**Kick-off: poultry house monitoring robot**

Broiler growers lose birds and money to caked, wet litter and to climate faults found too late. They need a self-driving robot that patrols the house among the birds, loosens the litter, spreads biocide as a fine fog and monitors the house. We plan 50 a year.

**Size.** At most 1,400 mm long, 1,100 wide and 850 high, to pass doors and raised drinker lines. At most 120 kg with an empty tank. No routine service lift over 40 kg, by two people.

**Litter.** Loosen a strip at least 550 mm wide, at a depth that can be set from 35 to 45 mm. For travel the tool lifts at least 40 mm clear.

**Fog.** Carry 14 litres and spread at least 2.5 litres an hour.

**Monitoring.** Temperature, humidity, ammonia, carbon dioxide, sound, light, pictures and a map.

**Driving.** 2 km/h when travelling, 0.25 m/s among birds. It must cross rigid 20 mm sills both ways. Touching a bird must stop it before anything hard reaches the bird. A dead robot must be pushable.

**Energy.** Two hours of loosening and fogging together. Our dock charges 25.6 V packs at 20 A; a charge may take four hours.

**People.** Guards to ISO 13857 and an emergency stop. A hand leaning with 200 N on the rear cover or the sides must do no damage.

**Environment.** Ammonia, fine dust, biocide and low-pressure washing.

**Cost.** Build cost up to €15,000, with €40,000 for all tooling.

**Shop.** We build farm machines: assembly, welding, sawing and a small machine shop. Our suppliers cover castings, forgings, plastics moulding of every kind, printing, extrusions, laser cutting and folding, rubber, foam, coating, wiring and circuit boards.

**Design reasoning**

**What litter and sills do to the wheels**

I plan for 100 kg empty and 114 kg full, or 1,120 N. With the battery ahead of the axle, I estimate the full robot's centre of mass at 212 mm behind it. The rear wheels touch down 436 mm behind the axle going forwards, so the driven tyres carry (436 − 212)/436 = 51%, or 290 N each. For shocks I take three times that, 870 N.

On a 20 mm sill a 260 mm tyre has a lever of √(130² − 110²) = 69 mm. Each wheel therefore needs 290 × 0.069 = 20 N m.

**Two driven wheels, with the tool last**

Four driven wheels would fit in 1,400 mm and grip better. But they scrub sideways through the litter at every turn and add two of the dearest bought units. I take two driven wheels and two swivel castors.

A tool at the front would have part of its work rolled flat again by the wheels, so it goes at the rear. Dragged tines lose too: at a grip of 0.6 the tyres pull about 350 N. Over a cut 550 mm wide and 35 mm deep that is 18 kPa, too little for hard cake. A powered rotor brings its own cutting force.

Tank and fogging unit sit on top, in one module that lifts off. The stack ends at 750 mm, over the camera dome.

**Wheel drives that spare the gearbox**

Each gearmotor gives 20 N m continuously, 50 N m briefly, and 55 rpm: 0.75 m/s, or 2.7 km/h. It only turns the axle. Two 6204 bearings in a turned aluminium housing carry the wheel.

- The tyre's middle is 47 mm outside the outer bearing, so a shock bends the 20 mm axle with 41 N m, or 52 MPa. The quenched and tempered stainless bar yields at 600 MPa.
- The outer bearing sees 870 × 81/34 = 2.1 kN, well within its static rating of about 6.5 kN.
- The covers hide the wheels, so a valve would be out of reach. The tyres have foam cores.
- A knob in the rear deck opens both spring brakes by cable, and its contacts open the stop circuit.

**A frame that needs only a jig**

The frame is 25 × 25 × 2 mm 6063 tube with laser-cut 5052 plates, TIG welded. Steel would be heavier and need coating against ammonia. A sill at full speed stresses the frame to an estimated 32 MPa, against about 65 MPa beside a weld. This is still to be tested.

**Rotor, lift and float**

Seven discs at 110 mm pitch carry 14 bolted blades of wear steel, 220 mm over the tips. They span 657 mm.

The motor turns the rotor at 250 rpm with 8 N m, or 73 N at the tips, and 25 N m at peak. On 26-tooth pulleys of 8 mm pitch the peak pulls 25/0.0331 = 755 N. A belt 20 mm wide bears about 1,400 N.

The arms swing 23 degrees. Tool and rotor weigh an estimated 14 kg. Even with all of it at the rotor's axis, the lift needs 137 N × 0.262 m = 36 N m. The actuator's lever is about 120 mm, so it needs 300 N of its 1,000 N. Its screw locks itself, and the travel takes 8 s.

Slots in the lift levers let the tool ride up over lumps, so at depths up to 45 mm the actuator can't jack up the robot on a bare slab. Bolted skids set the depth.

**Keeping feet and birds from the blades**

Shields, a plate and a round bar form a U round the rotor. It hangs on the frame, so its gap doesn't depend on the tool's height: 20 mm at the sides, with the blades 120 mm further in, and 15 mm at the rear. On a hump the bar rides up by 55 mm. A foot then fits under, so a switch at the pivot must stop the rotor, which will pause on humps, and the lift must then raise the blades, or they drag. Whether loosened litter, which swells, trips the switch too is to be tested. ISO 13857 also asks 120 mm between rear gap and blades. Behind a hood that only just clears the rotor, the bar would leave about 80. So hood, plate and bar reach 50 mm further back, which makes it about 125. How to close the U in front, where a hand fits under the covers, has to be worked out.

Contact edges stand behind the prow, behind the hood's flanks and across the tail. The tail edge is 60 mm deep and the bar stands out 25 mm, which leaves 35 mm to give way. I hold the tail to 0.1 m/s. Two relays in series cut motors and fog, each on its own channel through the stop button.

**Fog without heat**

Boiling off 2.5 litres an hour takes 2.5 × 2.26 MJ/3,600 s = 1.6 kW. Two hours of that is 3.1 kWh, while the dock can put only 80 Ah × 25.6 V = 2.0 kWh into a pack in four hours. Six ultrasonic membranes make 3 litres an hour from 180 W. A 38 W blower drives the fog through two 40 mm pipes to the side nozzles.

The tank is rotationally moulded HDPE, and the tray under it is stainless 304, because biocide wets both.

**Covers at 50 a year**

Injection moulds for covers of this size would swallow the tooling money. The three large ones, skirt, body and hood, are vacuum formed in ABS. This asks for leaning walls and rounded edges, and the openings are routed afterwards. Smaller covers with undercuts and screw bosses are laser-sintered PA12, with no tool at all. Flat ones are cut from sheet.

**Eyes, boards and cables**

A laser scanner looks out through the nose. Two pan-tilt cameras sit under sealed domes. A 60 g camera head, taken wholly at its lens 50 mm out, needs 0.03 N m of the servo's 0.15. The climate board hangs outside the rear wall, in the air of the house.

Drivers, computer and control board share a welded, gasketed aluminium box without a fan. Cables plug into sealed sockets. With everything at its rating the robot draws 39 A, through a 50 A isolator and a 60 A fuse.

Working and fogging with the drives at half load draws 24.2 A, or 620 W. Four fifths of a 60 Ah pack is 48 Ah.

**Building and opening it**

Frame, castors and wheel drives come first, then the electronics box, the scarifier with its guard, the covers and the battery. The fogging module goes on last. With two plugs pulled and four screws out, two people lift it off. That opens the way to the battery and the electronics.

**Check against the brief**

- Size: met; about 1,310 × 962 × 750 mm over edges and dome, within 1,400 × 1,100 × 850 mm.
- Mass: to be weighed; I expect about 100 kg. Heaviest service lift: the drained module, an estimated 30 kg, to be weighed.
- Strip: to be tested. The blades span 657 mm, but six bands of 23 mm and five of 3 mm between blade tracks aren't cut directly, which leaves 504 mm of the 550 mm asked. If the bands don't break up, the blades need longer feet.
- Depth: the setting is met, 32 to about 50 mm for 35 to 45 mm. Whether the rotor gets that deep in hard cake is to be tested, as only the tool's weight presses it down; if not, it needs ballast or a slower pass. Lift: met, 45 mm for 40 mm.
- Tank: to be tested; about 14 litres at the upper float, without reserve. Fog rate: to be tested; the membranes are rated at 3 l/h, but fog that settles in the pipes is lost.
- Monitoring: designed in, to be tested; the climate board takes five quantities, cameras light and pictures, the scanner the map.
- Travel speed: met, 2.7 km/h for 2 km/h. Creep at 0.25 m/s: met, set by the drivers.
- Sills forwards: missed from rest. The castors need 480 N, a grip of about 0.8, while at 0.6 the tyres pull only 350 N. A run-up helps, but is to be tested; the axle's move, below, must cure this too.
- Sills in reverse: missed. The castors then carry 61% and need 600 N, while the tyres bear only 430 N. No larger castor fits under the covers. The drive axle must move back, closer to the mass; how far has to be worked out, braking and the upright covers close behind the tyres included.
- Stopping at a bird: missed at the hood's front corners, which stand 70 mm further out than the front contact edge and have none of their own. Each needs one, wired into the front edge's chain, so that the robot stops and can still back away. How the lead gets there from a hood that lifts off has to be worked out. Elsewhere to be tested; I estimate 17 mm at the front and 5 mm at the tail.
- Pushing it dead: to be tested. The brakes open by hand, but a tool that stopped in the litter stays down and drags. Its slots let it be raised by hand, but nothing holds it there. If it drags too hard, it needs a catch that can be reached under the hood.
- Two hours: missed by a minute, 48/24.2 = 1.98 h, if a fifth of the charge is kept for the way to the dock. The pack must hold more than 2 × 24.2/0.8 = 60.5 Ah, as cells age and the half load is a guess. A measured run must set its size, and its bay must grow to suit.
- Charge: met, 60/20 = 3 h of the four allowed. The larger pack may hold up to 4 × 20 = 80 Ah.
- ISO 13857: missed at the rotor's guard. Emergency stop: designed in, to be tested.
- 200 N on covers: to be tested. Ribs back the hood; the pods rely on their own walls.
- Ammonia, dust and washing: to be tested.
- Cost: not costed, and neither is the tooling; quotes for both must come in before release. Formed and printed covers, sawn tube, laser-cut plate and only two wheel drives serve it.

Two service jobs stay awkward: the battery needs the module off, and a wheel change needs the upright covers and the skirt off too.

The model below doesn't have what is still to be worked out: the switch and the closed front of the rotor's guard, the edges at the hood's corners, the axle further back and the larger pack. These four hold up its release.

design.py (build123d, millimetres) builds the pieces and their assembly, and ends with product, the parts list, where each made piece names the folder of its shop programs. Its other words: bodies: what moves as one, the first standing still; joins: how the copies of a body hold; joints: a tree, each at 0 in the pose drawn; stops: copies that meet at the end of a range; loops: pins that close a linkage; couples: gears, screws, belts and cables; rolls: how it runs on the floor; cables: drawn only; order: each copy with the way it comes from, and how far; show: about six seconds of the product at work; along: threaded on before the wire is fixed; digs: goes into the ground; carries: the load of its use; yearly: how many are made in a year; spec: the ratings, loads, sizes and flows of such a product; drives: what moves each axis; tools: tool points with their payload; harnesses: wires and cables with their ends, holds and runs, cut to length. Part 1 of 6:

FILE: design.py
"""Poultry house robot: a two-wheel-drive base, a litter scarifier at the rear and a fog atomiser on top.

x is the robot's left, y its rear, z up; the origin is on the floor under the middle of the drive axle.
"""

import functools
import math

from build123d import *


SIDES = (1, -1)  # left, right
UP, DOWN, LEFT, RIGHT, FRONT, REAR = (0, 0, 1), (0, 0, -1), (1, 0, 0), (-1, 0, 0), (0, -1, 0), (0, 1, 0)


def tan(degrees):
    return math.tan(math.radians(degrees))


def polar(r, degrees, about=(0, 0)):
    return (about[0] + r * math.cos(math.radians(degrees)), about[1] + r * math.sin(math.radians(degrees)))


def ring_of(d, count, start=0, about=(0, 0)):
    return [polar(d / 2, start + 360 * k / count, about) for k in range(count)]


def corners_of(w, h, about=(0, 0)):
    return [(about[0] + a * w / 2, about[1] + b * h / 2) for a in SIDES for b in SIDES]


def both_sides(points):
    return [(s * p[0], *p[1:]) for s in SIDES for p in points]


def spun(point, degrees, about):
    return polar(point[1], degrees + 90, polar(point[0], degrees, about))


# ---- Skirt, deck and hood
SKIN, HOOD_WALL = 3, 3.3  # mean wall of the formed and sintered covers
DRAFT = 1.5  # degrees, on the formed covers
RUN_OUT = 10  # the forming tools run on past the trimmed edge
HEM_Z, DECK_Z = 66, 292  # lower edge of the covers, top of the deck
DECK_X, SKIRT_X = 306, 422  # half widths of the deck and over the wheel guards
SKIRT_END, DECK_END = 244, 632
GUARD_R, GUARD_Z, GUARD_EDGE, GUARD_RAMP = 190, 88, 14, 38  # arch of a wheel guard: radius, centre, edge radius, lean of its front
EDGE_R, CORNER_R, ROOT_R = 7, 9, 4  # edges of the formed covers
PROW_R, PROW_AT, PROW_SWEEP, PROW_DIP = 426, (0, -618, 472), 3, 29  # each face of the prow is a hollow cylinder
UPRIGHT_X, UPRIGHT_Y = 394, (148, 296)
UPRIGHT_SCREW_Y, UPRIGHT_SCREW_Z, GROOVE_DEEP = 264, (104, 186, 268), 5
SILL_Z = 80
BEAD_H, BEAD_W = 2, 10  # raised ribs round the groove of an upright, and where a rear guard meets the hood
REAR_GUARD_X, REAR_GUARD_Y = 422, (328, 468)
REAR_DECK_X = 281
HOOD_X, HOOD_Y, HOOD_Z = 481, (326, 868), 288
HOOD_FRONT_R, HOOD_REAR_R = 115, 110
HOOD_BEVEL, HOOD_EDGE, HOOD_DRAFT = 48, 36, 3  # bulge at each end of the hood, radius of its edges, lean of the rear wall

# ---- Body
BODY_Y, BODY_X, ROOF_X = (-75, 555), 257, 220
BODY_Z, SHOULDER_Z, ROOF_Z = 394, (569, 593), 655
BODY_DRAFT, BODY_MID = 1, 560  # the walls lean in, and have their named sizes at this height
HATCH_Y, GRILLE_Z = (112, 402), 598
GRILLE_ROWS, GRILLE_COLUMNS, FILTER_T = 3, 5, 6
DOME_R, DOME_H = 89, 95
ROOF_DOME_Y, FRONT_DOME_Z = 21, 512
NOSE_X, NOSE_Z, NOSE_OUT, NOSE_BOW = 158, (299, 392), 104, 22
SLOT_X, SLOT_Z = 146, (343, 383)
BAND_X, BAND_Y, BAND_TOP = 254, (-72, 552), 404
FLOOR_X, FLOOR_Y = 274, (-94, 628)
TRAY_T, FLOOR_T = 2, 3
DECK_GAP, DECK_SEAL_W, DECK_SEAL_T = 2, 6, 3  # the tray stands on collars, and squeezes a foam seal round the deck's opening by a third
TRAY_Z = DECK_Z + DECK_GAP
FLOOR_Z = TRAY_Z + FLOOR_T
BODY_MIDDLE = sum(HATCH_Y) / 2  # hatch, grilles, pods and side frames are centred here
POD_Y, POD_KNEE, POD_FOOT = (BODY_MIDDLE - 145, BODY_MIDDLE + 145), (292, 557), (390, FLOOR_Z + 1)
POD_INNER_X = 261
POD_SCREW, POD_TAB = (315, 332), 12  # y and z of the screw that steadies the foot of a pod
SHOULDER_SCREW_Y = [BODY_MIDDLE + 60 * k for k in range(-2, 3)]
SHOULDER_SCREW_AT, SHOULDER_LAP = 22, 34  # measured up the slope from its outer corner
OUTLET_AT, OUTLET_LEAN = (308, 24, 464), 20  # middle of the outlet head
OUTLET_W, OUTLET_D, OUTLET_H = 84, 76, 80
CRADLE_L, CRADLE_DROP = 68, 36
OUTLET_SCREWS = both_sides([(18, -18)])
OUTLET_ROOM, OUTLET_ROOM_DEEP, OUTLET_DROP, OUTLET_TAP = 50, 58, 30, 14
CAP_D, CAP_H, NOZZLE_D, NOZZLE_H, NOZZLE_BORE, SPIGOT_L, DRAIN_D = 72, 5, 68, 22, 36, 10, 5
HATCH_SCREWS = corners_of(2 * ROOF_X - 24, 250, (0, BODY_MIDDLE))
LEDGE_W = 30
DOME_SCREW_CIRCLE, WELL_D, WELL_DEEP = 150, 108, 20  # the cameras sit in wells of the dome bases
DOME_HOLE = WELL_D + 2 * SKIN + 2
CAMERA_AHEAD, SHELF_OUT, SHELF_DOWN, TILT_Z = 20, 25, 44, 52
CAMERA_SCREWS, CAMERA_LEAD_Z, LEAD_HOLE = both_sides([(13, 0)]), 5, 9
STOP_Z, STOP_HOLE = 600, 22.3  # IEC 60947-5-1 panel hole in the rear wall
NOSE_SCREWS = corners_of(2 * NOSE_X - 16, 76, (0, sum(NOSE_Z) / 2 + 1))
SCANNER_AT, SCANNER_SCREWS = (0, -140, 313), [(20, 20), (-20, -20)]

# ---- Frame
TUBE, TUBE_WALL, PLATE = 25, 2, 8
FRAME_X, FRAME_Z = 275, (60, DECK_Z - SKIN)
RAIL_X, LOW_Z, HIGH_Z = FRAME_X - TUBE / 2, FRAME_Z[0] + TUBE / 2, FRAME_Z[1] - TUBE / 2
POST_Y = (-107.5, 232.5)
LOW_CROSS_Y = (-20, POST_Y[1])
TOP_CROSS_Y = (LOW_CROSS_Y[0], 390, 532.5)  # they carry the battery clamp, the cables and the charge collector
DECK_SCREW_Y, TRAY_SCREW_Y, CROSS_SCREW_X = (POST_Y[0], 225, 270), (90, 515), 45
RIVET_NUT_HOLE, DECK_HOLE, TRAY_HOLE, CLAMP_HOLE = 9, 13, 9, 11
RIVET_NUT_HEAD, COLLAR_D = (9.9, 0.6), 20  # a collar stands on each rivet nut, so the screws clamp metal and only trap the deck
DECK_SCREWS = [(s * RAIL_X, y) for y in DECK_SCREW_Y for s in SIDES]
TRAY_SCREWS = [(s * RAIL_X, y) for y in TRAY_SCREW_Y for s in SIDES]  # with these out and the two plugs in its well pulled, the atomiser lifts off closed
COLLECTOR_SCREWS = both_sides([(CROSS_SCREW_X, TOP_CROSS_Y[-1])])
DECK_OPENING, BATTERY_OPENING = (246, (-88, 330)), (148, -179)  # over the box and its plugs, and over the battery; the tray floor shuts both
BUMPER_TIP, BUMPER_L, BUMPER_SWEEP, WING_L, WING_SWEEP = -290, 200, 26, 228, 15
# The front and side edges stand just behind the prow and the hood's flanks, which flex onto them. Among birds the robot creeps at 0.25 m/s,
# and stops within 17. In reverse and in turns its tail is held to 0.1 m/s, and stops within 5.
EDGE_H, REAR_EDGE_H, FRONT_EDGE_DEEP, SIDE_EDGE_DEEP, REAR_EDGE_DEEP = 22, 30, 30, 18, 60
BELLY_T = 3
BELLY_Z = FRAME_Z[0] - BELLY_T
CASTOR_X, CASTOR_Y, CASTOR_H, CASTOR_D, CASTOR_W, CASTOR_TRAIL, CASTOR_HOLES = 180, 391, 195, 160, 80, 45, (105, 80)
CASTOR_BOLTS = [p for s in SIDES for p in corners_of(*CASTOR_HOLES, (s * CASTOR_X, CASTOR_Y))]
BEAM_W, BEAM_H, BEAM_T = 126, 26, 4
HANGER_HOLE, HANGER_HOLE_Z = 28, 241  # for the lead of the rear edges
STAY_Y, STAY_T = POST_Y[1] + TUBE / 2, 3
UNDER_HOOD = HOOD_Z - HOOD_WALL
BRACKET_X, BRACKET_Y, BRACKET_Z = 345, (476, 620), UNDER_HOOD - PLATE
GUARD_SCREWS = [(293, 418), (293, 452)]
GUARD_FOOT, GUARD_TAB = (296, 110), 5  # x and z of the screw that ties a rear guard to its stay
HOOD_SWITCH_AT, PLUNGER_OUT, PLUNGER_HOLE = (-310, 522), 20, 12
HOOD_SWITCH_SCREWS = [(-HOOD_SWITCH_AT[0], HOOD_SWITCH_AT[1] + s * 14) for s in SIDES]
PLUNGER_AT = (PLUNGER_OUT - HOOD_SWITCH_AT[0], HOOD_SWITCH_AT[1])
PLUG_Y, PLUG_SLOT, COLLECTOR_LEAD_X, COLLECTOR_LUG = 500, (124, 26), -15, 4  # the cables come up through a slot in the rear deck
RELEASE_AT, RELEASE_NECK = (92, 496), 36

# ---- Hood carrier: two ribs under the hood's top, and a rail inside its rear wall
HOOD_RAIL_Z, HOOD_RAIL_H, HOOD_RAIL_SCREWS = 104, 28, [(x, 0) for x in (-300, 0, 300)]
RIB_X, RIB_Y, RIB_SEAM, RIB_DEEP, RIB_GAP = 376, sum(BRACKET_Y) / 2, 70, (18, 32, 16), 0.5  # deep at the front, the shoulder and the foot
RIB_SCREWS, RIB_HOLE, RIB_SINK = [(330, RIB_Y - 60), (330, RIB_Y + 60), (295, RIB_Y)], 6.6, 13.8
HOOD_SCREWS, HOOD_HOLE = [(305, RIB_Y + s * 58) for s in SIDES], 7.5

# ---- Toe guard: two side shields and a plate behind the rotor, welded to a U that hangs on the frame, whatever the tool's height
# ISO 13857, tables 4 and 7: the gap is 20 at the sides and 15 at the rear, with the blades at least 120 beyond each.
# On a hump, or where the castors sink, the round toe bar rides on the litter and lifts the U by up to 55.
SHIELD_X, SHIELD_T, SHIELD_PLAY, SHIELD_Z, SHIELD_NECK = 449, 6, 2, (20, 92), 72
SHIELD_PIVOT, SHIELD_STOP_R, SHIELD_FLOAT = (382, 165), 65, 6.3
SHIELD_STOP = polar(SHIELD_STOP_R, -90, SHIELD_PIVOT)
SHIELD_PIN_D, SHIELD_PIN_L, SHIELD_BUSH_D, SHIELD_BUSH_PRESS, OUTRIGGER_Z = 10, SHIELD_T + 2 * SHIELD_PLAY, 12, 0.08, 206
SIDE_EDGE_Y, SIDE_EDGE_Z, SIDE_LEAD_Y, NECK_TIE_Y = (420, 795), 80, 445, 835
HOOD_SLOT_X, HOOD_SLOT_Y, HOOD_SLOT_TOP = (444, 462), (810, HOOD_Y[1]), 138  # the necks of the shields pass through the hood's rear corners
TOE_X, TOE_Y, TOE_Z, TOE_T, TOE_BAR_D, TOE_GAP = 460, HOOD_Y[1] + 5, (SHIELD_Z[0], 92), 3, 25, 15
REAR_EDGE_X, REAR_EDGE_Z = HOOD_X - 1, TOE_Z[1] - REAR_EDGE_H / 2  # the edge gives way by 35 before the toe bar touches
FLAP_X, FLAP_DROP, FLAP_LAP, FLAP_T, FLAP_HOLE, FLAP_Z = 440, 44, 8, 1.5, 4.1, 50
FLAP_RIVETS = [(106 * k, FLAP_Z) for k in range(-4, 5)]

# ---- Wheel drives: x of each face along the axle
TRACK, TYRE_D, TYRE_W, RIM_D, RIM_W, RIM_FLANGE = 720, 260, 85, 100, 55, (122, 4)  # rim for a 3.00-4 tyre
AXLE_Z = TYRE_D / 2
MOTOR_X, MOTOR_D, MOTOR_L, MOTOR_PILOT, MOTOR_CIRCLE, MOTOR_SHAFT = 216, 62, 186, 40, 73, 15
HOUSING_D, HOUSING_NOSE, HOUSING_END = 84, 62, 333
FLANGE_D, FLANGE_T, FLANGE_CIRCLE = 118, 10, 101
AXLE_D, BEARING_D, BEARING_W, BEARING_X = 20, 47, 14, (272, 306)  # 6204 ball bearings
SLEEVE_D, SEAL_D, SEAL_W = 25, 52, 7  # DIN 3760 shaft seal
CLIP_GROOVE, END_PLAY = (49.5, 1.85), 0.25  # DIN 472
AXLE_X, HUB_X, HUB_BOSS, RIM_CIRCLE = (245, 375), (336, 376), 40, 66
COUPLING_X, COUPLING_D, COUPLING_L = 220, 30, 50
SMALL_KEY, HUB_KEY = (5, 20, 3, 2.3), (6, 32, 3.5, 2.8)  # DIN 6885: width, length, depth in shaft and in hub
KEY_X = (232, 258, 356)  # motor, coupling, hub
LOCK_T = 2  # a pair of wedge lock washers
SLIDE_FIT, PRESS_FIT, GLUE_GAP, TUBE_GAP = 0.04, 0.01, 0.1, 0.4

# ---- Scarifier, in y and z as drawn: the blades just clear the floor
PIVOT, ROTOR, TOOL_TUBE = (428, 222), (678, 120), (574, 224)
LIFT_RANGE, DIGGING = (-15, 8), -10  # blades from 50 deep in the litter to 45 above it; at work they go 30 deep
ARM_X, ARM_T, TOOL_TUBE_D, TOOL_TUBE_WALL = 365, 6, 40, 3
ARM_OUT = ARM_X + ARM_T
BOSS_D, BOSS_END, HITCH_D, HITCH_L, HITCH_SEAT, BUSH_D = 36, 361.5, 16, 30, 18, 22
# HTD 8M, 20 wide: it bears about 1400 N, and the motor's peak pulls 755. On cake or slab the rotor climbs and lifts the tool in its float.
BELT_CENTRES, BELT_RISE, PULLEY_TEETH, BELT_PITCH, BELT_W, PULLEY_X = 200, 27, 26, 8, 20, 407
PULLEY_W, PULLEY_L, PULLEY_SCREW = 25, 33, 29  # over the flanges, with the hub, and to the set screw
TOOL_MOTOR = polar(BELT_CENTRES, 180 - BELT_RISE, ROTOR)
TOOL_MOTOR_HOLES, TOOL_MOTOR_L, BELT_TAKE_UP = (84, 40), 175, 4
PULLEY_KEY_X = PULLEY_X + 16
JOURNAL_D, UNIT_BOLTS = 25, 99  # UCFL205 flange units
SKID_T, SKID_L, SKID_W, SKID_DROP, SKID_SET = 3, 120, 60, 78, 22  # the skids let the blades in by 32; pushed up in their slots, by 50
SKID_AHEAD, SKID_BEND, SKID_BOLTS, SKID_NECK = 6, 8, both_sides([(92, -18)]), 8.5  # two coach bolts each, with their nuts outside the arm
ROTOR_TUBE_D, ROTOR_TUBE_X = 40, 345
DISC_COUNT, DISC_PITCH, DISC_D, DISC_T, DISC_STAGGER = 7, 110, 136, 3, 77
BLADE_R, BLADE_W, BLADE_T, BLADE_FOOT, BLADE_BEND, BLADE_BOLT_R = 109, 32, 3, 42, 8, (36, 56)
BEVEL_FROM, BEVEL_LAND, BEVEL_ANGLE = 14, 0.5, 30
LINER_R, LINER_T, LINER_FROM, LINER_STEP, LINER_LIP = 117, 2, 41, 34, 40
CASE_SCREWS, CASE_H = [(634, 201), (735, 180), (548, 122)], 73
LEVER_PIN, LUG_PIN, LEVER_GAP, LUG_GAP, FORK_T, CLEVIS_D, CLEVIS_HOLE, SPACER_L = (435, 100), (247, 100), 35, 21, 6, 8, 8.2, 7
FLOAT, FLOAT_SLOT = 25, 8.4  # the actuator only lifts: in the levers' slots the tool rides up 45 over a lump or the bare slab
ACTUATOR_SHUT, ACTUATOR_STROKE = 155, 50

# ---- Battery and electronics box
BATTERY_X, BATTERY_Y, BATTERY_H = 145, (-176, -34), 200  # ahead of the axle, where it loads the driven wheels; it lifts out through the deck
BATTERY_AH, BATTERY_USED = 60, 0.8  # a fifth is left to reach the dock
FENCE_H, CLAMP_X, CLAMP_REACH, STRAP_T = 25, 125, 36, 2
FENCE_PLAY, STRAP_PLAY, PAD_L, PAD_T, PAD_GAP = 1, 0.5, 240, 6, 4  # a foam pad under clamp and strap takes up the scatter of battery and tank
BOX_X, BOX_Y, BOX_Z, BOX_T = 238, (17, 237), (207, 277), 1.5
BOX_FLOOR = BOX_Z[0] + BOX_T
PILLARS, PILLAR_D, MOUNT_H = both_sides([(222, 55), (222, 205)]), 16, 15
FOAM_T, FOAM_GAP = 5, 3.4  # the foam gaskets are squeezed by a third
# Sealed circular sockets, put through a wall from behind and held by a nut: thread, flange, length, width of the nut
SHELLS = {"M12": (16, 20, 12, 19), "M17": (20, 24, 14, 24), "M23": (25, 30, 18, 30)}
SHELL_PLAY, SOCKET_FLANGE, SOCKET_BACK, SOCKET_RISE = 0.5, 3, 19, 13  # an angled socket has its axis so high over its board
BOARD_T, STANDOFF_H = 1.6, 10
CONTROL_SIZE = (220, 120)
CONTROL_AT = (-100, BOX_Y[1] - BOX_T - SOCKET_FLANGE - CONTROL_SIZE[1] / 2)
CONTROL_HOLES = [(x, y) for x in (-105, 0, 105) for y in (-55, 55)]
CONTROL_SOCKETS = {"link": ("M17", 85), "charge": ("M17", 51), "lift": ("M12", 17), "front edge": ("M12", -14), "release": ("M12", -39),
                   "hood": ("M12", -64), "rear edge": ("M12", -89)}
BATTERY_INLET, ROTOR_OUTLET, NETWORK_OUTLET, WHEEL_OUTLET = (-190, 232), (45, 247), (-66, 255), (155, 60)  # front wall, rear wall twice, floor
DRIVERS = [(100, 68, 90), (-92, 58, 0), (102, 195, 180)]  # left wheel, right wheel, rotor: x, y, turn
DRIVER_SIZE, DRIVER_SCREWS = (64, 64, 29), [(38, -22), (-38, -22)]
COMPUTER_AT, COMPUTER_SIZE, COMPUTER_SCREWS = (192, 140), (80, 92, 50), [(46, 36), (46, -36)]
AERIAL_AT, PANEL_HOLE = (195, 228), 12.5  # x and z on the front wall; this stub serves only while the atomiser, with its radio, is off
ISOLATOR_AT = (-145, 250)  # y and z on the right cheek of the skirt

# ---- Atomiser
TANK_X, TANK_Y, TANK_H, TANK_WALL, TANK_EDGE, TANK_DRAFT = 160, (-22, 186), 255, 4, 14, 1  # over the driven wheels; 14 litres at the upper float
TANK_STRAP_Y, TANK_STRAP_W, TANK_GROOVE, TANK_STUD_X, TANK_STOP_IN = 35, 24, 4, 180, 1
FILLER_AT, FILLER_D, FILLER_H, FILLER_HOLE = (0, 115), 90, 18, 60
LANCE_AT, OVERFLOW_AT, REFILL_PORT, TANK_PORT_D, OVERFLOW_D = (85, 115), (-120, 145), (140, 32), 20, 28  # two on top; the refill low in the right wall
PLUG_SQUEEZE = 3  # the rubber plugs are larger than their holes
BLOCK_X, BLOCK_Y, BLOCK_Z, BLOCK_WALL = 150, (196, 380), (352, 502), 4  # under the hatch, through which its lid comes out
BLOCK_FEET = both_sides([(160, BLOCK_Y[0] + 18), (160, BLOCK_Y[1] - 18)])
LID_T, LID_HOLE, LID_LAND_D, GASKET_W = 5, 5, 7.5, 14  # a land under each screw sets the squeeze of the foam gasket
LID_SCREW_X = BLOCK_X - 7
LID_SCREWS = both_sides([(x, y) for x in (LID_SCREW_X / 3, LID_SCREW_X) for y in (BLOCK_Y[0] + 7, BLOCK_Y[1] - 7)] + [(LID_SCREW_X, sum(BLOCK_Y) / 2)])
MEMBRANES, MEMBRANE_NECK = [(x, y) for y in (280, 340) for x in (90, 0, -90)], 36
LEVEL_AT, BAFFLE_Y, BLOCK_DRAIN = (275, 392), 251, (125, 358)  # the liquid stands 35 over the membranes
DUCT_D, DUCT_WALL, DUCT_X, DUCT_HOLE = 40, 2, (221, 286), 44
PIPE_X, PIPE_Y, PIPE_BEND, PIPE_SCREW_Y, PIPE_LUG, PIPE_END = 192, 228, 22, 262, 4, 240
LIP_SEAL_D, LIP_SEAL_X = 52, (227, 235)
FAN_AT, FAN_PITCH, FAN_H, PUMP_AT, PUMP_PITCH, INLET_AT = (-30, 316), 71.5, 38, (85, 262), 62, (85, 360)
BAY_X, BAY_Y, BAY_TOP = 120, 468, 386  # the plug well: open to the rear and to the deck, shut off from the inside of the body
BAY_LINK_X, BAY_NETWORK_X, GROMMET_HOLE = 51, -50, 25
REFILL_AT, DRAIN_AT, SPILL_AT, WEEP_X = (-180, 327), (180, 327), (-146, 335), 215  # x and z on the rear band
HANDLE_AT, HANDLE_PITCH = (180, 372), 88  # two people lift the drained atomiser, each by a handle and a pod
ATOMISER_SIZE, ATOMISER_HOLES = (216, 70), corners_of(204, 36, (0, -11))
ATOMISER_SOCKETS = {"floats": ("M12", -96), "blower": ("M12", -71), "pump": ("M12", -46), "stop": ("M12", -21), "level": ("M12", 4), "membranes": ("M17", 34),
                    "sensors": ("M12", 64), "link in": ("M17", 94)}
BOARD_CASE, BOARD_CASE_Z, BOARD_CASE_WALL, BOARD_SEAT, CASE_EAR = (228, 96, 37), 398, 4, 8, 7
BOARD_CASE_STUDS, SWITCH_STUDS, SWITCH_Z = corners_of(244, 60), corners_of(90, 96), 502
CLIMATE_SIZE, CLIMATE_Z, CLIMATE_SCREWS = (70, 52), 480, both_sides([(42, 0)])  # outside the rear wall, in the air of the house
RADIO_AT, RADIO_SIZE, RADIO_SCREWS = (-120, 615), (90, 50, 28), both_sides([(32, 0)])  # x and z inside the rear wall: under the plastic roof, above all metal


# ---- Features that many pieces share; each is called inside a BuildPart
CUT, KEEP = Mode.SUBTRACT, Mode.INTERSECT
ALONG_X = Plane.YZ  # sketches in y and z
ALONG_Y = Plane.XZ  # sketches in x and z
ALONG_Z = Plane.XY


def outline(points):
    """A polygon; a third number rounds that corner."""
    with BuildSketch(mode=Mode.PRIVATE) as sketch:
        with BuildLine():
            Polyline(*[p[:2] for p in points], close=True)
        make_face()
        for p in points:
            if len(p) > 2 and p[2] > 0:
                fillet(sketch.vertices().sort_by_distance((*p[:2], 0))[0], p[2])
    return sketch.sketch


def prism(along, shape, lo, hi, mode=Mode.ADD):
    """Extrudes a sketch, or the outline through a list of points, from lo to hi."""
    way = Vector(0, 1, 0) if along is ALONG_Y else along.z_dir
    sketch = outline(shape) if isinstance(shape, list) else shape
    return extrude(Pos(way * lo) * along.location * sketch, amount=hi - lo, dir=way, mode=mode)


def block(x, y, z, mode=Mode.ADD, r=0):
    """A box between pairs of coordinates; a single number is a half width. r rounds the upright edges."""
    (x0, x1), (y0, y1), (z0, z1) = (sorted(v) if isinstance(v, tuple) else (-v, v) for v in (x, y, z))
    return prism(ALONG_Z, [(x0, y0, r), (x1, y0, r), (x1, y1, r), (x0, y1, r)], z0, z1, mode)


def rods(along, d, points, lo, hi, mode=Mode.ADD):
    with BuildSketch(mode=Mode.PRIVATE) as sketch:
        with Locations(*points):
            Circle(d / 2)
    return prism(along, sketch.sketch, lo, hi, mode)


def holes(along, d, points, lo, hi):
    return rods(along, d, points, lo, hi, CUT)


def rod(d, lo, hi, mode=Mode.ADD):
    return rods(ALONG_Z, d, [(0, 0)], lo, hi, mode)


def hexagon(flats, lo, hi, mode=Mode.ADD):
    return prism(ALONG_Z, ring_of(flats / math.cos(math.pi / 6), 6), lo, hi, mode)


def turned(profile, mode=Mode.ADD):
    """Revolves (diameter, z) points about z."""
    return revolve(Plane.XZ * outline([(p[0] / 2, *p[1:]) for p in profile]), axis=Axis.Z, mode=mode)


def beside(path, gap, closed=False):
    """The points of a path, moved to its left by gap."""
    points, moved = [Vector(*p[:2]) for p in path], []
    for k, here in enumerate(points):
        ways = [here - points[k - 1]] * (closed or k > 0) + [points[(k + 1) % len(points)] - here] * (closed or k < len(points) - 1)
        a, b = (Vector(-w.Y, w.X).normalized() for w in (ways[0], ways[-1]))
        spot = here + (a + b) * (gap / (1 + a.dot(b)))
        moved.append((spot.X, spot.Y))
    return moved


def folded(along, path, t, lo, hi, r=None):
    """Bent sheet: path is one face, the metal lies to its left, r is the inner radius."""
    r = r or t
    turns = [(b[0] - a[0]) * (c[1] - b[1]) - (b[1] - a[1]) * (c[0] - b[0]) > 0 for a, b, c in zip(path, path[1:], path[2:])]
    near = [(*p, radius) for p, radius in zip(path, [0, *(r + t * left for left in turns), 0])]
    far = [(*p, radius) for p, radius in zip(beside(path, t), [0, *(r + t * (not left) for left in turns), 0])]
    return prism(along, near + far[::-1], lo, hi)


def slot(length, width, turn=0):
    with BuildSketch(mode=Mode.PRIVATE) as sketch:
        SlotOverall(length, width, rotation=turn)
    return sketch.sketch


def shaft_keyway(d, key, z):
    """A key's seat on the +x side of a shaft along z."""
    prism(ALONG_X, Pos(0, z) * slot(key[1], key[0], 90), d / 2 - key[2], d, CUT)


def hub_keyway(d, key, lo, hi):
    block((0, d / 2 + key[3]), key[0] / 2, (lo, hi), CUT)


def facing(at, way, x=None):
    """The place whose z axis points that way."""
    return Plane(origin=at, x_dir=x, z_dir=way).location


def other_hand(piece):
    with BuildPart() as twin:
        mirror(piece, about=Plane.YZ)
    return twin.part


def sharp_edges(builder):
    """The edges at which two faces meet at an angle."""
    faces = builder.faces()
    meeting = {}
    for face in faces:
        for edge in face.edges():
            meeting.setdefault(edge, []).append(face.normal_at(edge @ 0.5))
    return [edge for edge, normals in meeting.items() if len(normals) == 2 and normals[0].get_angle(normals[1]) > 3]


# ---- Formed covers. Each *_form is the shape of a hollow tool; inset by the wall, it is the room inside.
def edges_above(builder, z):
    return [edge for edge in sharp_edges(builder) if (edge @ 0.5).Z > z + 0.5]


def guard_arch(inset, low):
    r = GUARD_R - inset
    rear, front = polar(r, 2 * DRAFT, (0, GUARD_Z)), polar(r, 180 - GUARD_RAMP, (0, GUARD_Z))
    with BuildSketch(mode=Mode.PRIVATE) as arch:
        with BuildLine():
            ThreePointArc(rear, (0, GUARD_Z + r), front)
            Polyline(front, (front[0] - tan(GUARD_RAMP) * (front[1] - low), low), (rear[0] + tan(2 * DRAFT) * (rear[1] - low), low), rear)
        make_face()
    return arch.sketch


@functools.cache
def skirt_form(inset=0):
    low, top = HEM_Z - RUN_OUT, DECK_Z - inset
    lean = tan(DRAFT) * (top - low)
    with BuildPart() as guards:
        x = SKIRT_X - inset
        prism(ALONG_X, guard_arch(inset, low), -SKIRT_X - 1, SKIRT_X + 1)
        prism(ALONG_Y, [(x, low), (x - lean, top), (lean - x, top), (-x, low)], -2 * GUARD_R, 2 * GUARD_R, KEEP)
        fillet(edges_above(guards, low), GUARD_EDGE - inset)
    with BuildPart() as form:
        x, y = DECK_X - inset, SKIRT_END + 2 * RUN_OUT - inset
        prism(ALONG_Y, [(x + lean, low), (x, top, CORNER_R - inset), (-x, top, CORNER_R - inset), (-x - lean, low)], -400, y + lean)
        prism(ALONG_X, [(y + lean, low), (y, top), (y + lean, top)], -SKIRT_X, SKIRT_X, CUT)
        add(guards.part)
        fillet([e for e in edges_above(form, low) if -350 < (e @ 0.5).Y < SKIRT_END], ROOT_R + inset)
        for s in SIDES:
            with Locations(Pos(PROW_AT) * Rot(0, 0, s * PROW_SWEEP) * Rot(0, s * (90 + PROW_DIP), 0)):
                scoop = Cylinder(PROW_R + inset, 2000, rotation=(0, 0, -90), mode=Mode.PRIVATE)
            add(scoop.split(Plane.YZ, Keep.TOP if s > 0 else Keep.BOTTOM), mode=CUT)
        fillet(edges_above(form, low), EDGE_R - inset)
    return form.part


def body_wall(z):
    """How far the body's walls stand outside their named sizes at this height."""
    return tan(BODY_DRAFT) * (BODY_MID - z)


SHOULDER = [(BODY_X + body_wall(SHOULDER_Z[0]), SHOULDER_Z[0]), (ROOF_X + tan(BODY_DRAFT) * (ROOF_Z - SHOULDER_Z[1]), SHOULDER_Z[1])]
SHOULDER_SLOPE = math.degrees(math.atan2(SHOULDER[1][1] - SHOULDER[0][1], SHOULDER[0][0] - SHOULDER[1][0]))


def on_shoulder(up, out):
    """x and z of a point so far up the left shoulder and so far out of it."""
    return polar(out, 90 - SHOULDER_SLOPE, polar(up, 180 - SHOULDER_SLOPE, SHOULDER[0]))


def shoulder_screws(out, sides=SIDES):
    x, z = on_shoulder(SHOULDER_SCREW_AT, out)
    return [Pos(s * x, y, z) * Rot(0, s * SHOULDER_SLOPE, 0) for s in sides for y in SHOULDER_SCREW_Y]


@functools.cache
def body_form(inset=0):
    low, top = BODY_Z - RUN_OUT, ROOF_Z + 1
    side = [(BODY_X + body_wall(FLOOR_Z), FLOOR_Z), *SHOULDER, (ROOF_X, ROOF_Z)]
    radii = [0, CORNER_R - inset, ROOT_R + inset, CORNER_R - inset]
    section = beside(side + [(-x, z) for x, z in side[::-1]], inset, True)
    front, rear = BODY_Y[0] + inset, BODY_Y[1] - inset
    with BuildPart() as form:
        prism(ALONG_Y, [(*p, r) for p, r in zip(section, radii + radii[::-1])], BODY_Y[0] - 10, BODY_Y[1] + 10)
        prism(ALONG_X, [(front - body_wall(z), z) for z in (low, top)] + [(rear + body_wall(z), z) for z in (top, low)], -300, 300, KEEP)
        fillet(edges_above(form, low), EDGE_R - inset)
    return form.part


def hood_side(inset, low):
    front, rear, top = HOOD_Y[0] + inset, HOOD_Y[1] - inset, HOOD_Z - inset
    lean = tan(HOOD_DRAFT) * (top - low)
    return [(front, low), (front + lean, top, HOOD_FRONT_R - inset), (rear - lean, top, HOOD_REAR_R - inset), (rear, low)]


@functools.cache
def hood_form(inset=0):
    low = HEM_Z - RUN_OUT
    shoulder = HOOD_X - HOOD_BEVEL - inset * tan(22.5)
    with BuildPart() as form:
        prism(ALONG_X, hood_side(inset, low), -shoulder, shoulder)
        for s in SIDES:
            ends = ((shoulder, inset), (shoulder + HOOD_BEVEL + 1, inset + HOOD_BEVEL + 1))
            loft([ALONG_X.offset(s * x) * outline(hood_side(i, low)) for x, i in ends], ruled=True)
        x, lean = HOOD_X - inset, tan(DRAFT) * (HOOD_Z + 1 - low)
        prism(ALONG_Y, [(x, low), (x - lean, HOOD_Z + 1), (lean - x, HOOD_Z + 1), (-x, low)], 0, 900, KEEP)
        fillet(edges_above(form, low), HOOD_EDGE - inset)
    return form.part


ROOF_DOME = Pos(0, ROOF_DOME_Y, ROOF_Z)
FRONT_DOME = Pos(0, BODY_Y[0] - body_wall(FRONT_DOME_Z), FRONT_DOME_Z) * Rot(90 - BODY_DRAFT, 0, 0)
STOP = Pos(0, BODY_Y[1] + body_wall(STOP_Z), STOP_Z) * Rot(BODY_DRAFT - 90, 0, 0)
ISOLATOR = Pos(-DECK_X - tan(DRAFT) * (DECK_Z - ISOLATOR_AT[1]), *ISOLATOR_AT) * Rot(0, DRAFT - 90, 0)
CLIMATE = Pos(0, BODY_Y[1] + body_wall(CLIMATE_Z), CLIMATE_Z) * Rot(BODY_DRAFT - 90, 0, 0)
RADIO = Pos(RADIO_AT[0], BODY_Y[1] + body_wall(RADIO_AT[1]), RADIO_AT[1]) * Rot(BODY_DRAFT - 90, 0, 0)
HOOD_RAIL_AT = (HOOD_Y[1] - HOOD_WALL - tan(HOOD_DRAFT) * (HOOD_RAIL_Z - HEM_Z + RUN_OUT), HOOD_RAIL_Z)  # on the inside of the hood's rear wall
HOOD_RAIL = Pos(0, *HOOD_RAIL_AT) * Rot(HOOD_DRAFT - 90, 0, 0)
HOOD_NOTCH = [(REAR_GUARD_X + 1.5, 300), (REAR_GUARD_X + 1.5, REAR_GUARD_Y[1] + 2, 8), (REAR_DECK_X + 2, REAR_GUARD_Y[1] + 2), (REAR_DECK_X + 2, DECK_END + 2, 8)]


def shell_hole(shell):
    return SHELLS[shell][0] + SHELL_PLAY


def make_skirt():
    with BuildPart() as skirt:
        add(skirt_form())
        add(skirt_form(SKIN), mode=CUT)
        block(500, (-500, SKIRT_END), (HEM_Z, 400), KEEP)
        holes(ALONG_Z, DECK_HOLE, DECK_SCREWS[:4] + TRAY_SCREWS[:2], FRAME_Z[1] - 1, DECK_Z + 1)
        block(*DECK_OPENING, (FRAME_Z[1] - 1, DECK_Z + 1), CUT, r=8)
        block(BATTERY_OPENING[0], (BATTERY_OPENING[1], 0), (FRAME_Z[1] - 1, DECK_Z + 1), CUT, r=8)
        with Locations(ISOLATOR):
            Cylinder(PANEL_HOLE / 2, 4 * SKIN, mode=CUT)
    return skirt.part


def make_body():
    with BuildPart() as body:
        add(body_form())
        add(body_form(SKIN), mode=CUT)
        block(300, 600, (BODY_Z, 700), KEEP)
        block(300, HATCH_Y, (GRILLE_Z, 700), CUT)
        with Locations(ROOF_DOME, FRONT_DOME):
            Cylinder(DOME_HOLE / 2, 4 * SKIN, mode=CUT)
            with PolarLocations(DOME_SCREW_CIRCLE / 2, 6):
                Cylinder(2, 4 * SKIN, mode=CUT)
        holes(ALONG_X, DUCT_HOLE, [OUTLET_AT[1:]], -300, 300)
        with Locations(STOP):
            Cylinder(STOP_HOLE / 2, 4 * SKIN, mode=CUT)
        with Locations(CLIMATE):
            Cylinder(shell_hole("M12") / 2, 4 * SKIN, mode=CUT)
            with Locations(*CLIMATE_SCREWS):
                Cylinder(2, 4 * SKIN, mode=CUT)
        with Locations(*[RADIO * Pos(p) for p in RADIO_SCREWS]):
            Cylinder(2.25, 4 * SKIN, mode=CUT)
        with Locations(*shoulder_screws(0)):
            Cylinder(3, 4 * SKIN, mode=CUT)
    return body.part


def make_hood():
    with BuildPart() as hood:
        add(hood_form())
        add(hood_form(HOOD_WALL), mode=CUT)
        block(500, 900, (HEM_Z, 400), KEEP)
        prism(ALONG_Z, HOOD_NOTCH + [(-p[0], *p[1:]) for p in HOOD_NOTCH[::-1]], 0, 400, CUT)
        holes(ALONG_Z, HOOD_HOLE, both_sides(HOOD_SCREWS), UNDER_HOOD - 1, HOOD_Z + 1)
        for s in SIDES:
            block(tuple(s * x for x in HOOD_SLOT_X), HOOD_SLOT_Y, (0, HOOD_SLOT_TOP), CUT)
        with Locations(*[HOOD_RAIL * Pos(p) for p in HOOD_RAIL_SCREWS]):
            Cylinder(HOOD_HOLE / 2, 4 * SKIN, mode=CUT)
    return hood.part


# ---- Flat and sintered covers
def make_rear_deck():
    with BuildPart() as deck:
        x, front = REAR_DECK_X, SKIRT_END + 1
        prism(ALONG_Z, [(-x, front), (x, front), (x, DECK_END, 10), (-x, DECK_END, 10)], FRAME_Z[1], DECK_Z)
        block(*DECK_OPENING, (0, DECK_Z), CUT, r=8)
        holes(ALONG_Z, DECK_HOLE, DECK_SCREWS[4:] + TRAY_SCREWS[2:] + COLLECTOR_SCREWS, 0, DECK_Z)
        prism(ALONG_Z, Pos(0, PLUG_Y) * slot(*PLUG_SLOT), 0, DECK_Z, CUT)
        holes(ALONG_Z, RELEASE_NECK + 0.5, [RELEASE_AT], 0, DECK_Z)
    return deck.part


def cheek(gap):
    """Section of all that lies inboard of the deck's left side, grown by gap."""
    x = DECK_X + gap
    return [(0, 0), (x + tan(DRAFT) * DECK_Z, 0), (x - tan(DRAFT) * 10, DECK_Z + 10), (0, DECK_Z + 10)]


@functools.cache
def make_left_upright():
    front, rear = UPRIGHT_Y
    groove = Pos(UPRIGHT_SCREW_Y, UPRIGHT_SCREW_Z[1])
    with BuildPart() as upright:
        block((250, UPRIGHT_X), UPRIGHT_Y, (HEM_Z, FLOOR_Z), r=10)
        fillet(upright.edges().group_by(Axis.Z)[-1], 2)
        block((250, SKIRT_X - 1), (front, REAR_GUARD_Y[0] - 1), (HEM_Z, SILL_Z), r=4)
        block((240, UPRIGHT_X - SKIN), (front + SKIN, rear - SKIN), (0, FLOOR_Z - SKIN), CUT, r=7)
        block((240, SKIRT_X - 1 - SKIN), (front + SKIN, REAR_GUARD_Y[0] - 1 - SKIN), (0, SILL_Z - SKIN), CUT)
        prism(ALONG_X, groove * slot(206, 36, 90), UPRIGHT_X - GROOVE_DEEP - SKIN, UPRIGHT_X + BEAD_H)
        prism(ALONG_X, groove * slot(196, 26, 90), UPRIGHT_X - GROOVE_DEEP, UPRIGHT_X + BEAD_H, CUT)
        holes(ALONG_X, 5.5, [(UPRIGHT_SCREW_Y, z) for z in UPRIGHT_SCREW_Z], 380, UPRIGHT_X)
        prism(ALONG_X, guard_arch(-1.5, 0), 200, 500, CUT)
        prism(ALONG_Y, cheek(1.5), 0, 400, CUT)
    return upright.part


def make_right_upright():
    return other_hand(make_left_upright())


@functools.cache
def make_left_rear_guard():
    inner, front, rear = REAR_DECK_X + 1, STAY_Y + STAY_T + 1, REAR_GUARD_Y[1]
    sunk = REAR_GUARD_Y[0] - HOOD_Y[0]
    lean = tan(DRAFT) * (DECK_Z - HEM_Z)
    with BuildPart() as guard:
        prism(ALONG_X, Pos(sunk, 0) * outline(hood_side(-BEAD_H, HEM_Z)), DECK_X - SKIN, REAR_GUARD_X)
        block((0, REAR_GUARD_X - BEAD_W), (0, rear - BEAD_W), 400, CUT)
        block(500, 900, SILL_Z + 2, CUT)
        for inset, mode in ((0, Mode.ADD), (SKIN, CUT)):
            x, top = DECK_X - inset, DECK_Z - inset
            prism(ALONG_Y, [(inner, HEM_Z), (x + lean, HEM_Z), (x, top, CORNER_R - inset), (inner, top)], front, rear, mode)
            prism(ALONG_X, Pos(sunk, 0) * outline(hood_side(inset, HEM_Z)), inner, REAR_GUARD_X, mode)
        prism(ALONG_Z, [(inner, front), (REAR_GUARD_X, front), (REAR_GUARD_X, rear, 8), (inner, rear)], 0, 400, KEEP)
        rods(ALONG_Z, 16, GUARD_SCREWS, BRACKET_Z, DECK_Z - 2)
        holes(ALONG_Z, 6, GUARD_SCREWS, BRACKET_Z, DECK_Z)
        x, z = GUARD_FOOT
        block((x - 9, DECK_X + 3), (front - 1, front - 1 + GUARD_TAB), (z - 25, z + 25))
        holes(ALONG_Y, 6, [GUARD_FOOT], front - 1, front + GUARD_TAB)
    return guard.part


def make_right_rear_guard():
    return other_hand(make_left_rear_guard())


def at_outlet(back, up):
    """y and z of a point in the leaning frame of the outlet head."""
    return polar(up, 90 - OUTLET_LEAN, polar(back, -OUTLET_LEAN, OUTLET_AT[1:]))


@functools.cache
def make_left_pod():
    seat, foot = OUTLET_D / 2 + CRADLE_L, POD_FOOT[1]
    root = (SHOULDER[0][0] - POD_INNER_X) / math.cos(math.radians(SHOULDER_SLOPE))
    face = [(POD_INNER_X, foot), POD_FOOT, POD_KNEE, on_shoulder(root + 3, SKIN)]
    side = [(POD_Y[0], 620), (POD_Y[0], POD_KNEE[1]), at_outlet(seat, OUTLET_H / 2 - CRADLE_DROP), at_outlet(seat, -OUTLET_H / 2 - CRADLE_DROP),
            (180, foot), (UPRIGHT_Y[1], foot), (UPRIGHT_Y[1] - 6, foot + 18), (366, 466), (POD_Y[1], POD_KNEE[1]), (POD_Y[1], 620)]
    with BuildPart() as room:
        inside = beside(face, SKIN)
        prism(ALONG_Y, [(250, foot + SKIN), *inside[1:], (250, inside[-1][1])], 0, 500)
        prism(ALONG_X, beside(side, SKIN, True), 0, 500, KEEP)
    with BuildPart() as pod:
        lap = [on_shoulder(SHOULDER_LAP, SKIN), on_shoulder(SHOULDER_LAP, 0), on_shoulder(root, 0)]
        prism(ALONG_Y, [face[0], (*face[1], 2), (*face[2], 8), face[3], *lap], 0, 500)
        prism(ALONG_X, side, 0, 500, KEEP)
        y, z = POD_SCREW
        prism(ALONG_X, [(y - 30, z - 16), (y + 9, z - 16, 6), (y + 9, z + 16, 6), (y - 30, z + 16)], BAND_X, BAND_X + POD_TAB)
        add(room.part, mode=CUT)
        holes(ALONG_X, 6, [POD_SCREW], BAND_X, BAND_X + POD_TAB)
        with Locations(*shoulder_screws(0, [1])):
            Cylinder(2.75, 3 * SKIN, mode=CUT)
        with Locations(*[Pos(OUTLET_AT[0] + x, *at_outlet(seat, z)) * Rot(90 - OUTLET_LEAN, 0, 0) for x, z in OUTLET_SCREWS]):
            Cylinder(2.75, 3 * SKIN, mode=CUT)
    return pod.part


def make_right_pod():
    return other_hand(make_left_pod())


def make_outlet_cradle():
    x, z = OUTLET_W / 2 - 4, OUTLET_H / 2 - 1
    side = [(0, -z), (CRADLE_L, -z - CRADLE_DROP), (CRADLE_L, z - CRADLE_DROP), (0, z)]
    with BuildPart() as cradle:
        prism(ALONG_X, side, -x, x)
        prism(ALONG_X, [(y, h + way * 4) for (y, h), way in zip(side, (1, 1, -1, -1))], SKIN - x, x - SKIN, CUT)
        block(x - 1, (0, CRADLE_L), (OUTLET_SCREWS[0][1] - 1.5, OUTLET_SCREWS[0][1] + 1.5))
        rods(ALONG_Y, 12, OUTLET_SCREWS, 0, CRADLE_L)
        holes(ALONG_Y, 5.5, OUTLET_SCREWS, 0, CRADLE_L)
    return cradle.part


@functools.cache
def make_left_outlet():
    x, y, z = OUTLET_W / 2, OUTLET_D / 2, OUTLET_H / 2
    with BuildPart() as head:
        block(x, y, z)
        holes(ALONG_X, DUCT_D + TUBE_GAP, [(0, 0)], -x, x)
        holes(ALONG_X, OUTLET_ROOM, [(0, 0)], x - OUTLET_ROOM_DEEP, x)
        rod(DUCT_D, -z, OUTLET_DROP - z, CUT)
        holes(ALONG_Y, 5, OUTLET_SCREWS, y - OUTLET_TAP, y)
    return head.part


def make_right_outlet():
    return other_hand(make_left_outlet())


CAP_PROFILE = [(OUTLET_ROOM - GLUE_GAP - 1, -SPIGOT_L), (OUTLET_ROOM - GLUE_GAP, 0.5 - SPIGOT_L), (OUTLET_ROOM - GLUE_GAP, 0), (CAP_D, 0), (CAP_D, CAP_H - 2),
               (CAP_D - 4, CAP_H)]
NOZZLE_PROFILE = [(DUCT_D - GLUE_GAP - 1, -SPIGOT_L), (DUCT_D - GLUE_GAP, 0.5 - SPIGOT_L), (DUCT_D - GLUE_GAP, 0), (NOZZLE_D, 0), (NOZZLE_D, NOZZLE_H - 4),
                  (NOZZLE_D - 8, NOZZLE_H)]


def lathe_part(outside, bore=0):
    """A turned piece: its outside from the lower end up, and a plain bore or the bore's own profile."""
    inside = bore if isinstance(bore, list) else [(bore, outside[0][1]), (bore, outside[-1][1])]
    with BuildPart() as piece:
        turned(outside + inside[::-1])
    return piece.part


def make_outlet_cap():
    return lathe_part(CAP_PROFILE)


def make_nozzle():
    with BuildPart() as nozzle:
        add(lathe_part(NOZZLE_PROFILE, NOZZLE_BORE))
        holes(ALONG_Y, DRAIN_D, [(0, NOZZLE_H / 2)], 0, NOZZLE_D)
    return nozzle.part


def round_tube(d, wall, length):
    return lathe_part([(d, -length / 2), (d, length / 2)], d - 2 * wall)


DUCT_L = DUCT_X[1] - DUCT_X[0]
DUCT_PROFILE = [(DUCT_D - 2, -DUCT_L / 2), (DUCT_D, 3 - DUCT_L / 2), (DUCT_D, DUCT_L / 2)]  # an 18 degree lead-in for the seal


def make_fog_duct():
    return lathe_part(DUCT_PROFILE, DUCT_D - 2 * DUCT_WALL)


GRILLE_L, GRILLE_H = HATCH_Y[1] - HATCH_Y[0] - 1, ROOF_Z - SKIN - GRILLE_Z


def make_grille():
    """x = 0 is its outer face, z = 0 its lower edge."""
    y, bar = GRILLE_L / 2, 4
    wide, high = (GRILLE_L - bar) / GRILLE_COLUMNS, (GRILLE_H - bar) / GRILLE_ROWS
    wall = [(tan(BODY_DRAFT) * (ROOF_Z - GRILLE_Z - z) - 0.5 - SKIN, z) for z in (4, GRILLE_H - 10)]
    with BuildPart() as grille:
        block((-18, 0), y, (0, GRILLE_H))
        block((-18, -6), y - bar, (SKIN, GRILLE_H - SKIN), CUT)
        with Locations(Pos(0, 0, GRILLE_H / 2) * Rot(0, 90, 0)):
            with GridLocations(high, wide, GRILLE_ROWS, GRILLE_COLUMNS):
                Box(high - bar, wide - bar - 2, 14, mode=CUT)
        for s in SIDES:  # tabs, bonded to the inside of the body
            prism(ALONG_Y, wall + [(-8, z) for _, z in wall[::-1]], *sorted((s * (y - 1), s * (y + 16))))
        seats = [(x - ROOF_X - 0.5, v - BODY_MIDDLE) for x, v in HATCH_SCREWS[:2]]
        rods(ALONG_Z, 10, seats, GRILLE_H - 11, GRILLE_H)
        holes(ALONG_Z, 5, seats, GRILLE_H - 11, GRILLE_H)
    return grille.part


def make_filter_pad():
    with BuildPart() as pad:
        block((-6 - FILTER_T, -6), GRILLE_L / 2 - 4, (SKIN - 1, GRILLE_H - SKIN + 1))  # wedged in, and pulled out for washing
        for _, y in HATCH_SCREWS[:2]:
            block(20, (y - BODY_MIDDLE - 6, y - BODY_MIDDLE + 6), (GRILLE_H - 12, GRILLE_H), CUT)
    return pad.part


def make_hatch():
    with BuildPart() as hatch:
        block(ROOF_X, (HATCH_Y[0] + 0.5, HATCH_Y[1] - 0.5), (ROOF_Z - SKIN, ROOF_Z), r=2)
        holes(ALONG_Z, 4.5, HATCH_SCREWS, 0, ROOF_Z)
    return hatch.part


def make_hatch_ledge():
    with BuildPart() as ledge:
        block(ROOF_X - 22, LEDGE_W / 2, (-SKIN, 0), r=2)
    return ledge.part


def dome_base():
    """The white plate under a dome; z = 0 lies on the body."""
    spigot = 2 * (DOME_R - SKIN) - 0.4
    turned([(0, -WELL_DEEP - SKIN), (WELL_D + 2 * SKIN, -WELL_DEEP - SKIN), (WELL_D + 2 * SKIN, 0), (2 * DOME_R, 0), (2 * DOME_R, SKIN), (spigot, SKIN),
            (spigot, 6), (spigot - 3, 8.5), (WELL_D + 3, 8.5), (WELL_D, 7), (WELL_D, -WELL_DEEP), (0, -WELL_DEEP)])
    holes(ALONG_Z, 2.8, ring_of(DOME_SCREW_CIRCLE, 6), 0, 7.2)


def make_roof_dome_base():
    with BuildPart() as base:
        dome_base()
        holes(ALONG_Z, 3.4, [(x, y - CAMERA_AHEAD) for x, y in CAMERA_SCREWS], -30, 0)
        holes(ALONG_Y, LEAD_HOLE, [(0, CAMERA_LEAD_Z - WELL_DEEP)], 0, WELL_D)
    return base.part

def make_front_dome_base():
    with BuildPart() as base:
        dome_base()
        prism(ALONG_Y, [(-30, -WELL_DEEP), (30, -WELL_DEEP), (30, 8), (20, SHELF_OUT + 21, 16), (-20, SHELF_OUT + 21, 16), (-30, 8)], -SHELF_DOWN - SKIN,
              -SHELF_DOWN)
        holes(ALONG_Y, 3.4, [(x, SHELF_OUT) for x, _ in CAMERA_SCREWS], -SHELF_DOWN - SKIN, 0)
        holes(ALONG_Z, LEAD_HOLE, [(0, CAMERA_LEAD_Z - SHELF_DOWN)], -30, 0)
    return base.part


NOSE_R = (NOSE_X**2 + NOSE_BOW**2) / (2 * NOSE_BOW)
NOSE_CENTRE = (0, BODY_Y[0] - NOSE_OUT - NOSE_BOW + NOSE_R)
WINDOW_T, WINDOW_LAP = 1, 4
WINDOW_ANGLE = 2 * math.degrees(math.asin((SLOT_X + WINDOW_LAP) / (NOSE_R - SKIN)))


def make_nose():
    with BuildPart() as room:
        block(NOSE_X - SKIN, (-300, BAND_Y[0]), (NOSE_Z[0] + SKIN, NOSE_Z[1] - SKIN))
        rods(ALONG_Z, 2 * (NOSE_R - SKIN), [NOSE_CENTRE], *NOSE_Z, KEEP)
    with BuildPart() as nose:
        block(NOSE_X, (-300, BAND_Y[0]), NOSE_Z)
        rods(ALONG_Z, 2 * NOSE_R, [NOSE_CENTRE], *NOSE_Z, KEEP)
        fillet([e for e in nose.edges() if e.center().Y < BAND_Y[0] - 1], 4)
        add(room.part, mode=CUT)
        prism(ALONG_Y, [(x, z, 3) for x, z in ((-SLOT_X, SLOT_Z[0]), (SLOT_X, SLOT_Z[0]), (SLOT_X, SLOT_Z[1]), (-SLOT_X, SLOT_Z[1]))], -300, SCANNER_AT[1], CUT)
        rods(ALONG_Y, 12, NOSE_SCREWS, BAND_Y[0] - 14, BAND_Y[0])
        holes(ALONG_Y, 5, NOSE_SCREWS, BAND_Y[0] - 10, BAND_Y[0])
        feet = [(x, y + SCANNER_AT[1]) for x, y in SCANNER_SCREWS]
        rods(ALONG_Z, 14, feet + [(-x, y) for x, y in feet], NOSE_Z[0] + 1, SCANNER_AT[2])
        holes(ALONG_Z, 3.4, feet, NOSE_Z[0], SCANNER_AT[2])
        holes(ALONG_Z, 8, feet, NOSE_Z[0], SCANNER_AT[2] - SKIN)
    return nose.part


def make_nose_window():
    outer, z = NOSE_R - SKIN, (SLOT_Z[1] - SLOT_Z[0]) / 2 + WINDOW_LAP
    with BuildPart() as window:
        revolve(Plane.XZ * outline([(outer - WINDOW_T, -z), (outer, -z), (outer, z), (outer - WINDOW_T, z)]), Axis.Z, WINDOW_ANGLE)
    return window.part


CLIMATE_ROOM = (CLIMATE_SIZE[0] / 2 - 1.5, (-SOCKET_RISE - 6, 20), CLIMATE_SIZE[1] + SOCKET_FLANGE + 1)


def make_climate_hood():
    """z = 0 lies on the body and y points down: the board slides into two grooves, and looks down through a filter at the slots."""
    x, (top, floor), deep = CLIMATE_ROOM
    with BuildPart() as hood:
        block(x + 4, (top - 2.5, floor + 2.5), (0, deep + 2.5), r=4)
        fillet(hood.edges().group_by(Axis.Z)[-1], 2)
        prism(ALONG_Z, slot(2 * CLIMATE_SCREWS[0][0] + 10, 10), 0, 10)
        block(x, (top, floor), (0, deep), CUT)
        block(CLIMATE_SIZE[0] / 2 + 0.4, (-SOCKET_RISE - BOARD_T - 0.3, 0.3 - SOCKET_RISE), (0, deep), CUT)
        with Locations((0, floor, deep / 2)):
            with GridLocations(8, 0, 8, 1):
                Box(5, 8, deep - 12, mode=CUT)
        holes(ALONG_Z, 2.8, CLIMATE_SCREWS, 0, 8)
    return hood.part


def make_climate_filter():
    x, (_, floor), deep = CLIMATE_ROOM
    with BuildPart() as pad:
        block(x, (floor - FILTER_T, floor), (0, deep))
    return pad.part


# ---- Frame
CROSS_L, POST_L = 2 * (FRAME_X - TUBE), FRAME_Z[1] - FRAME_Z[0] - 2 * TUBE
TOP_RAIL_L, TOP_RAIL_Y = TOP_CROSS_Y[-1] - POST_Y[0] + TUBE, (POST_Y[0] + TOP_CROSS_Y[-1]) / 2
KNEE, KNEE_MITRE = polar(BUMPER_L, BUMPER_SWEEP, (0, BUMPER_TIP)), (BUMPER_SWEEP - WING_SWEEP) / 2
WING_END = polar(WING_L, WING_SWEEP, KNEE)
LOW_RAIL_Y = (KNEE[1] + (RAIL_X - KNEE[0]) * tan(WING_SWEEP) + TUBE / 2 / math.cos(math.radians(WING_SWEEP)), STAY_Y)
CROSS_HOLES, RAIL_HOLES = both_sides([(CROSS_SCREW_X, 0)]), [(y - TOP_RAIL_Y, 0) for y in DECK_SCREW_Y + TRAY_SCREW_Y]


def mirrored(half):
    """From the right end to the left one, through a left half that starts on x = 0."""
    return [(-p[0], *p[1:]) for p in half[:0:-1]] + half


def square_tube(length, start=0, end=0):
    """Along x, with its ends mitred by these angles."""
    half = TUBE / 2
    with BuildPart() as tube:
        prism(ALONG_Z, [(-length / 2 + y * tan(start), y) for y in (half, -half)] + [(length / 2 + y * tan(end), y) for y in (-half, half)], -half, half)
        block(length, half - TUBE_WALL, half - TUBE_WALL, CUT)
    return tube.part


def make_top_rail():
    with BuildPart() as tube:
        add(square_tube(TOP_RAIL_L))
        holes(ALONG_Z, RIVET_NUT_HOLE, RAIL_HOLES, 0, TUBE)
    return tube.part


def make_low_rail():
    return square_tube(LOW_RAIL_Y[1] - LOW_RAIL_Y[0], start=-WING_SWEEP)


def make_post():
    return square_tube(POST_L)
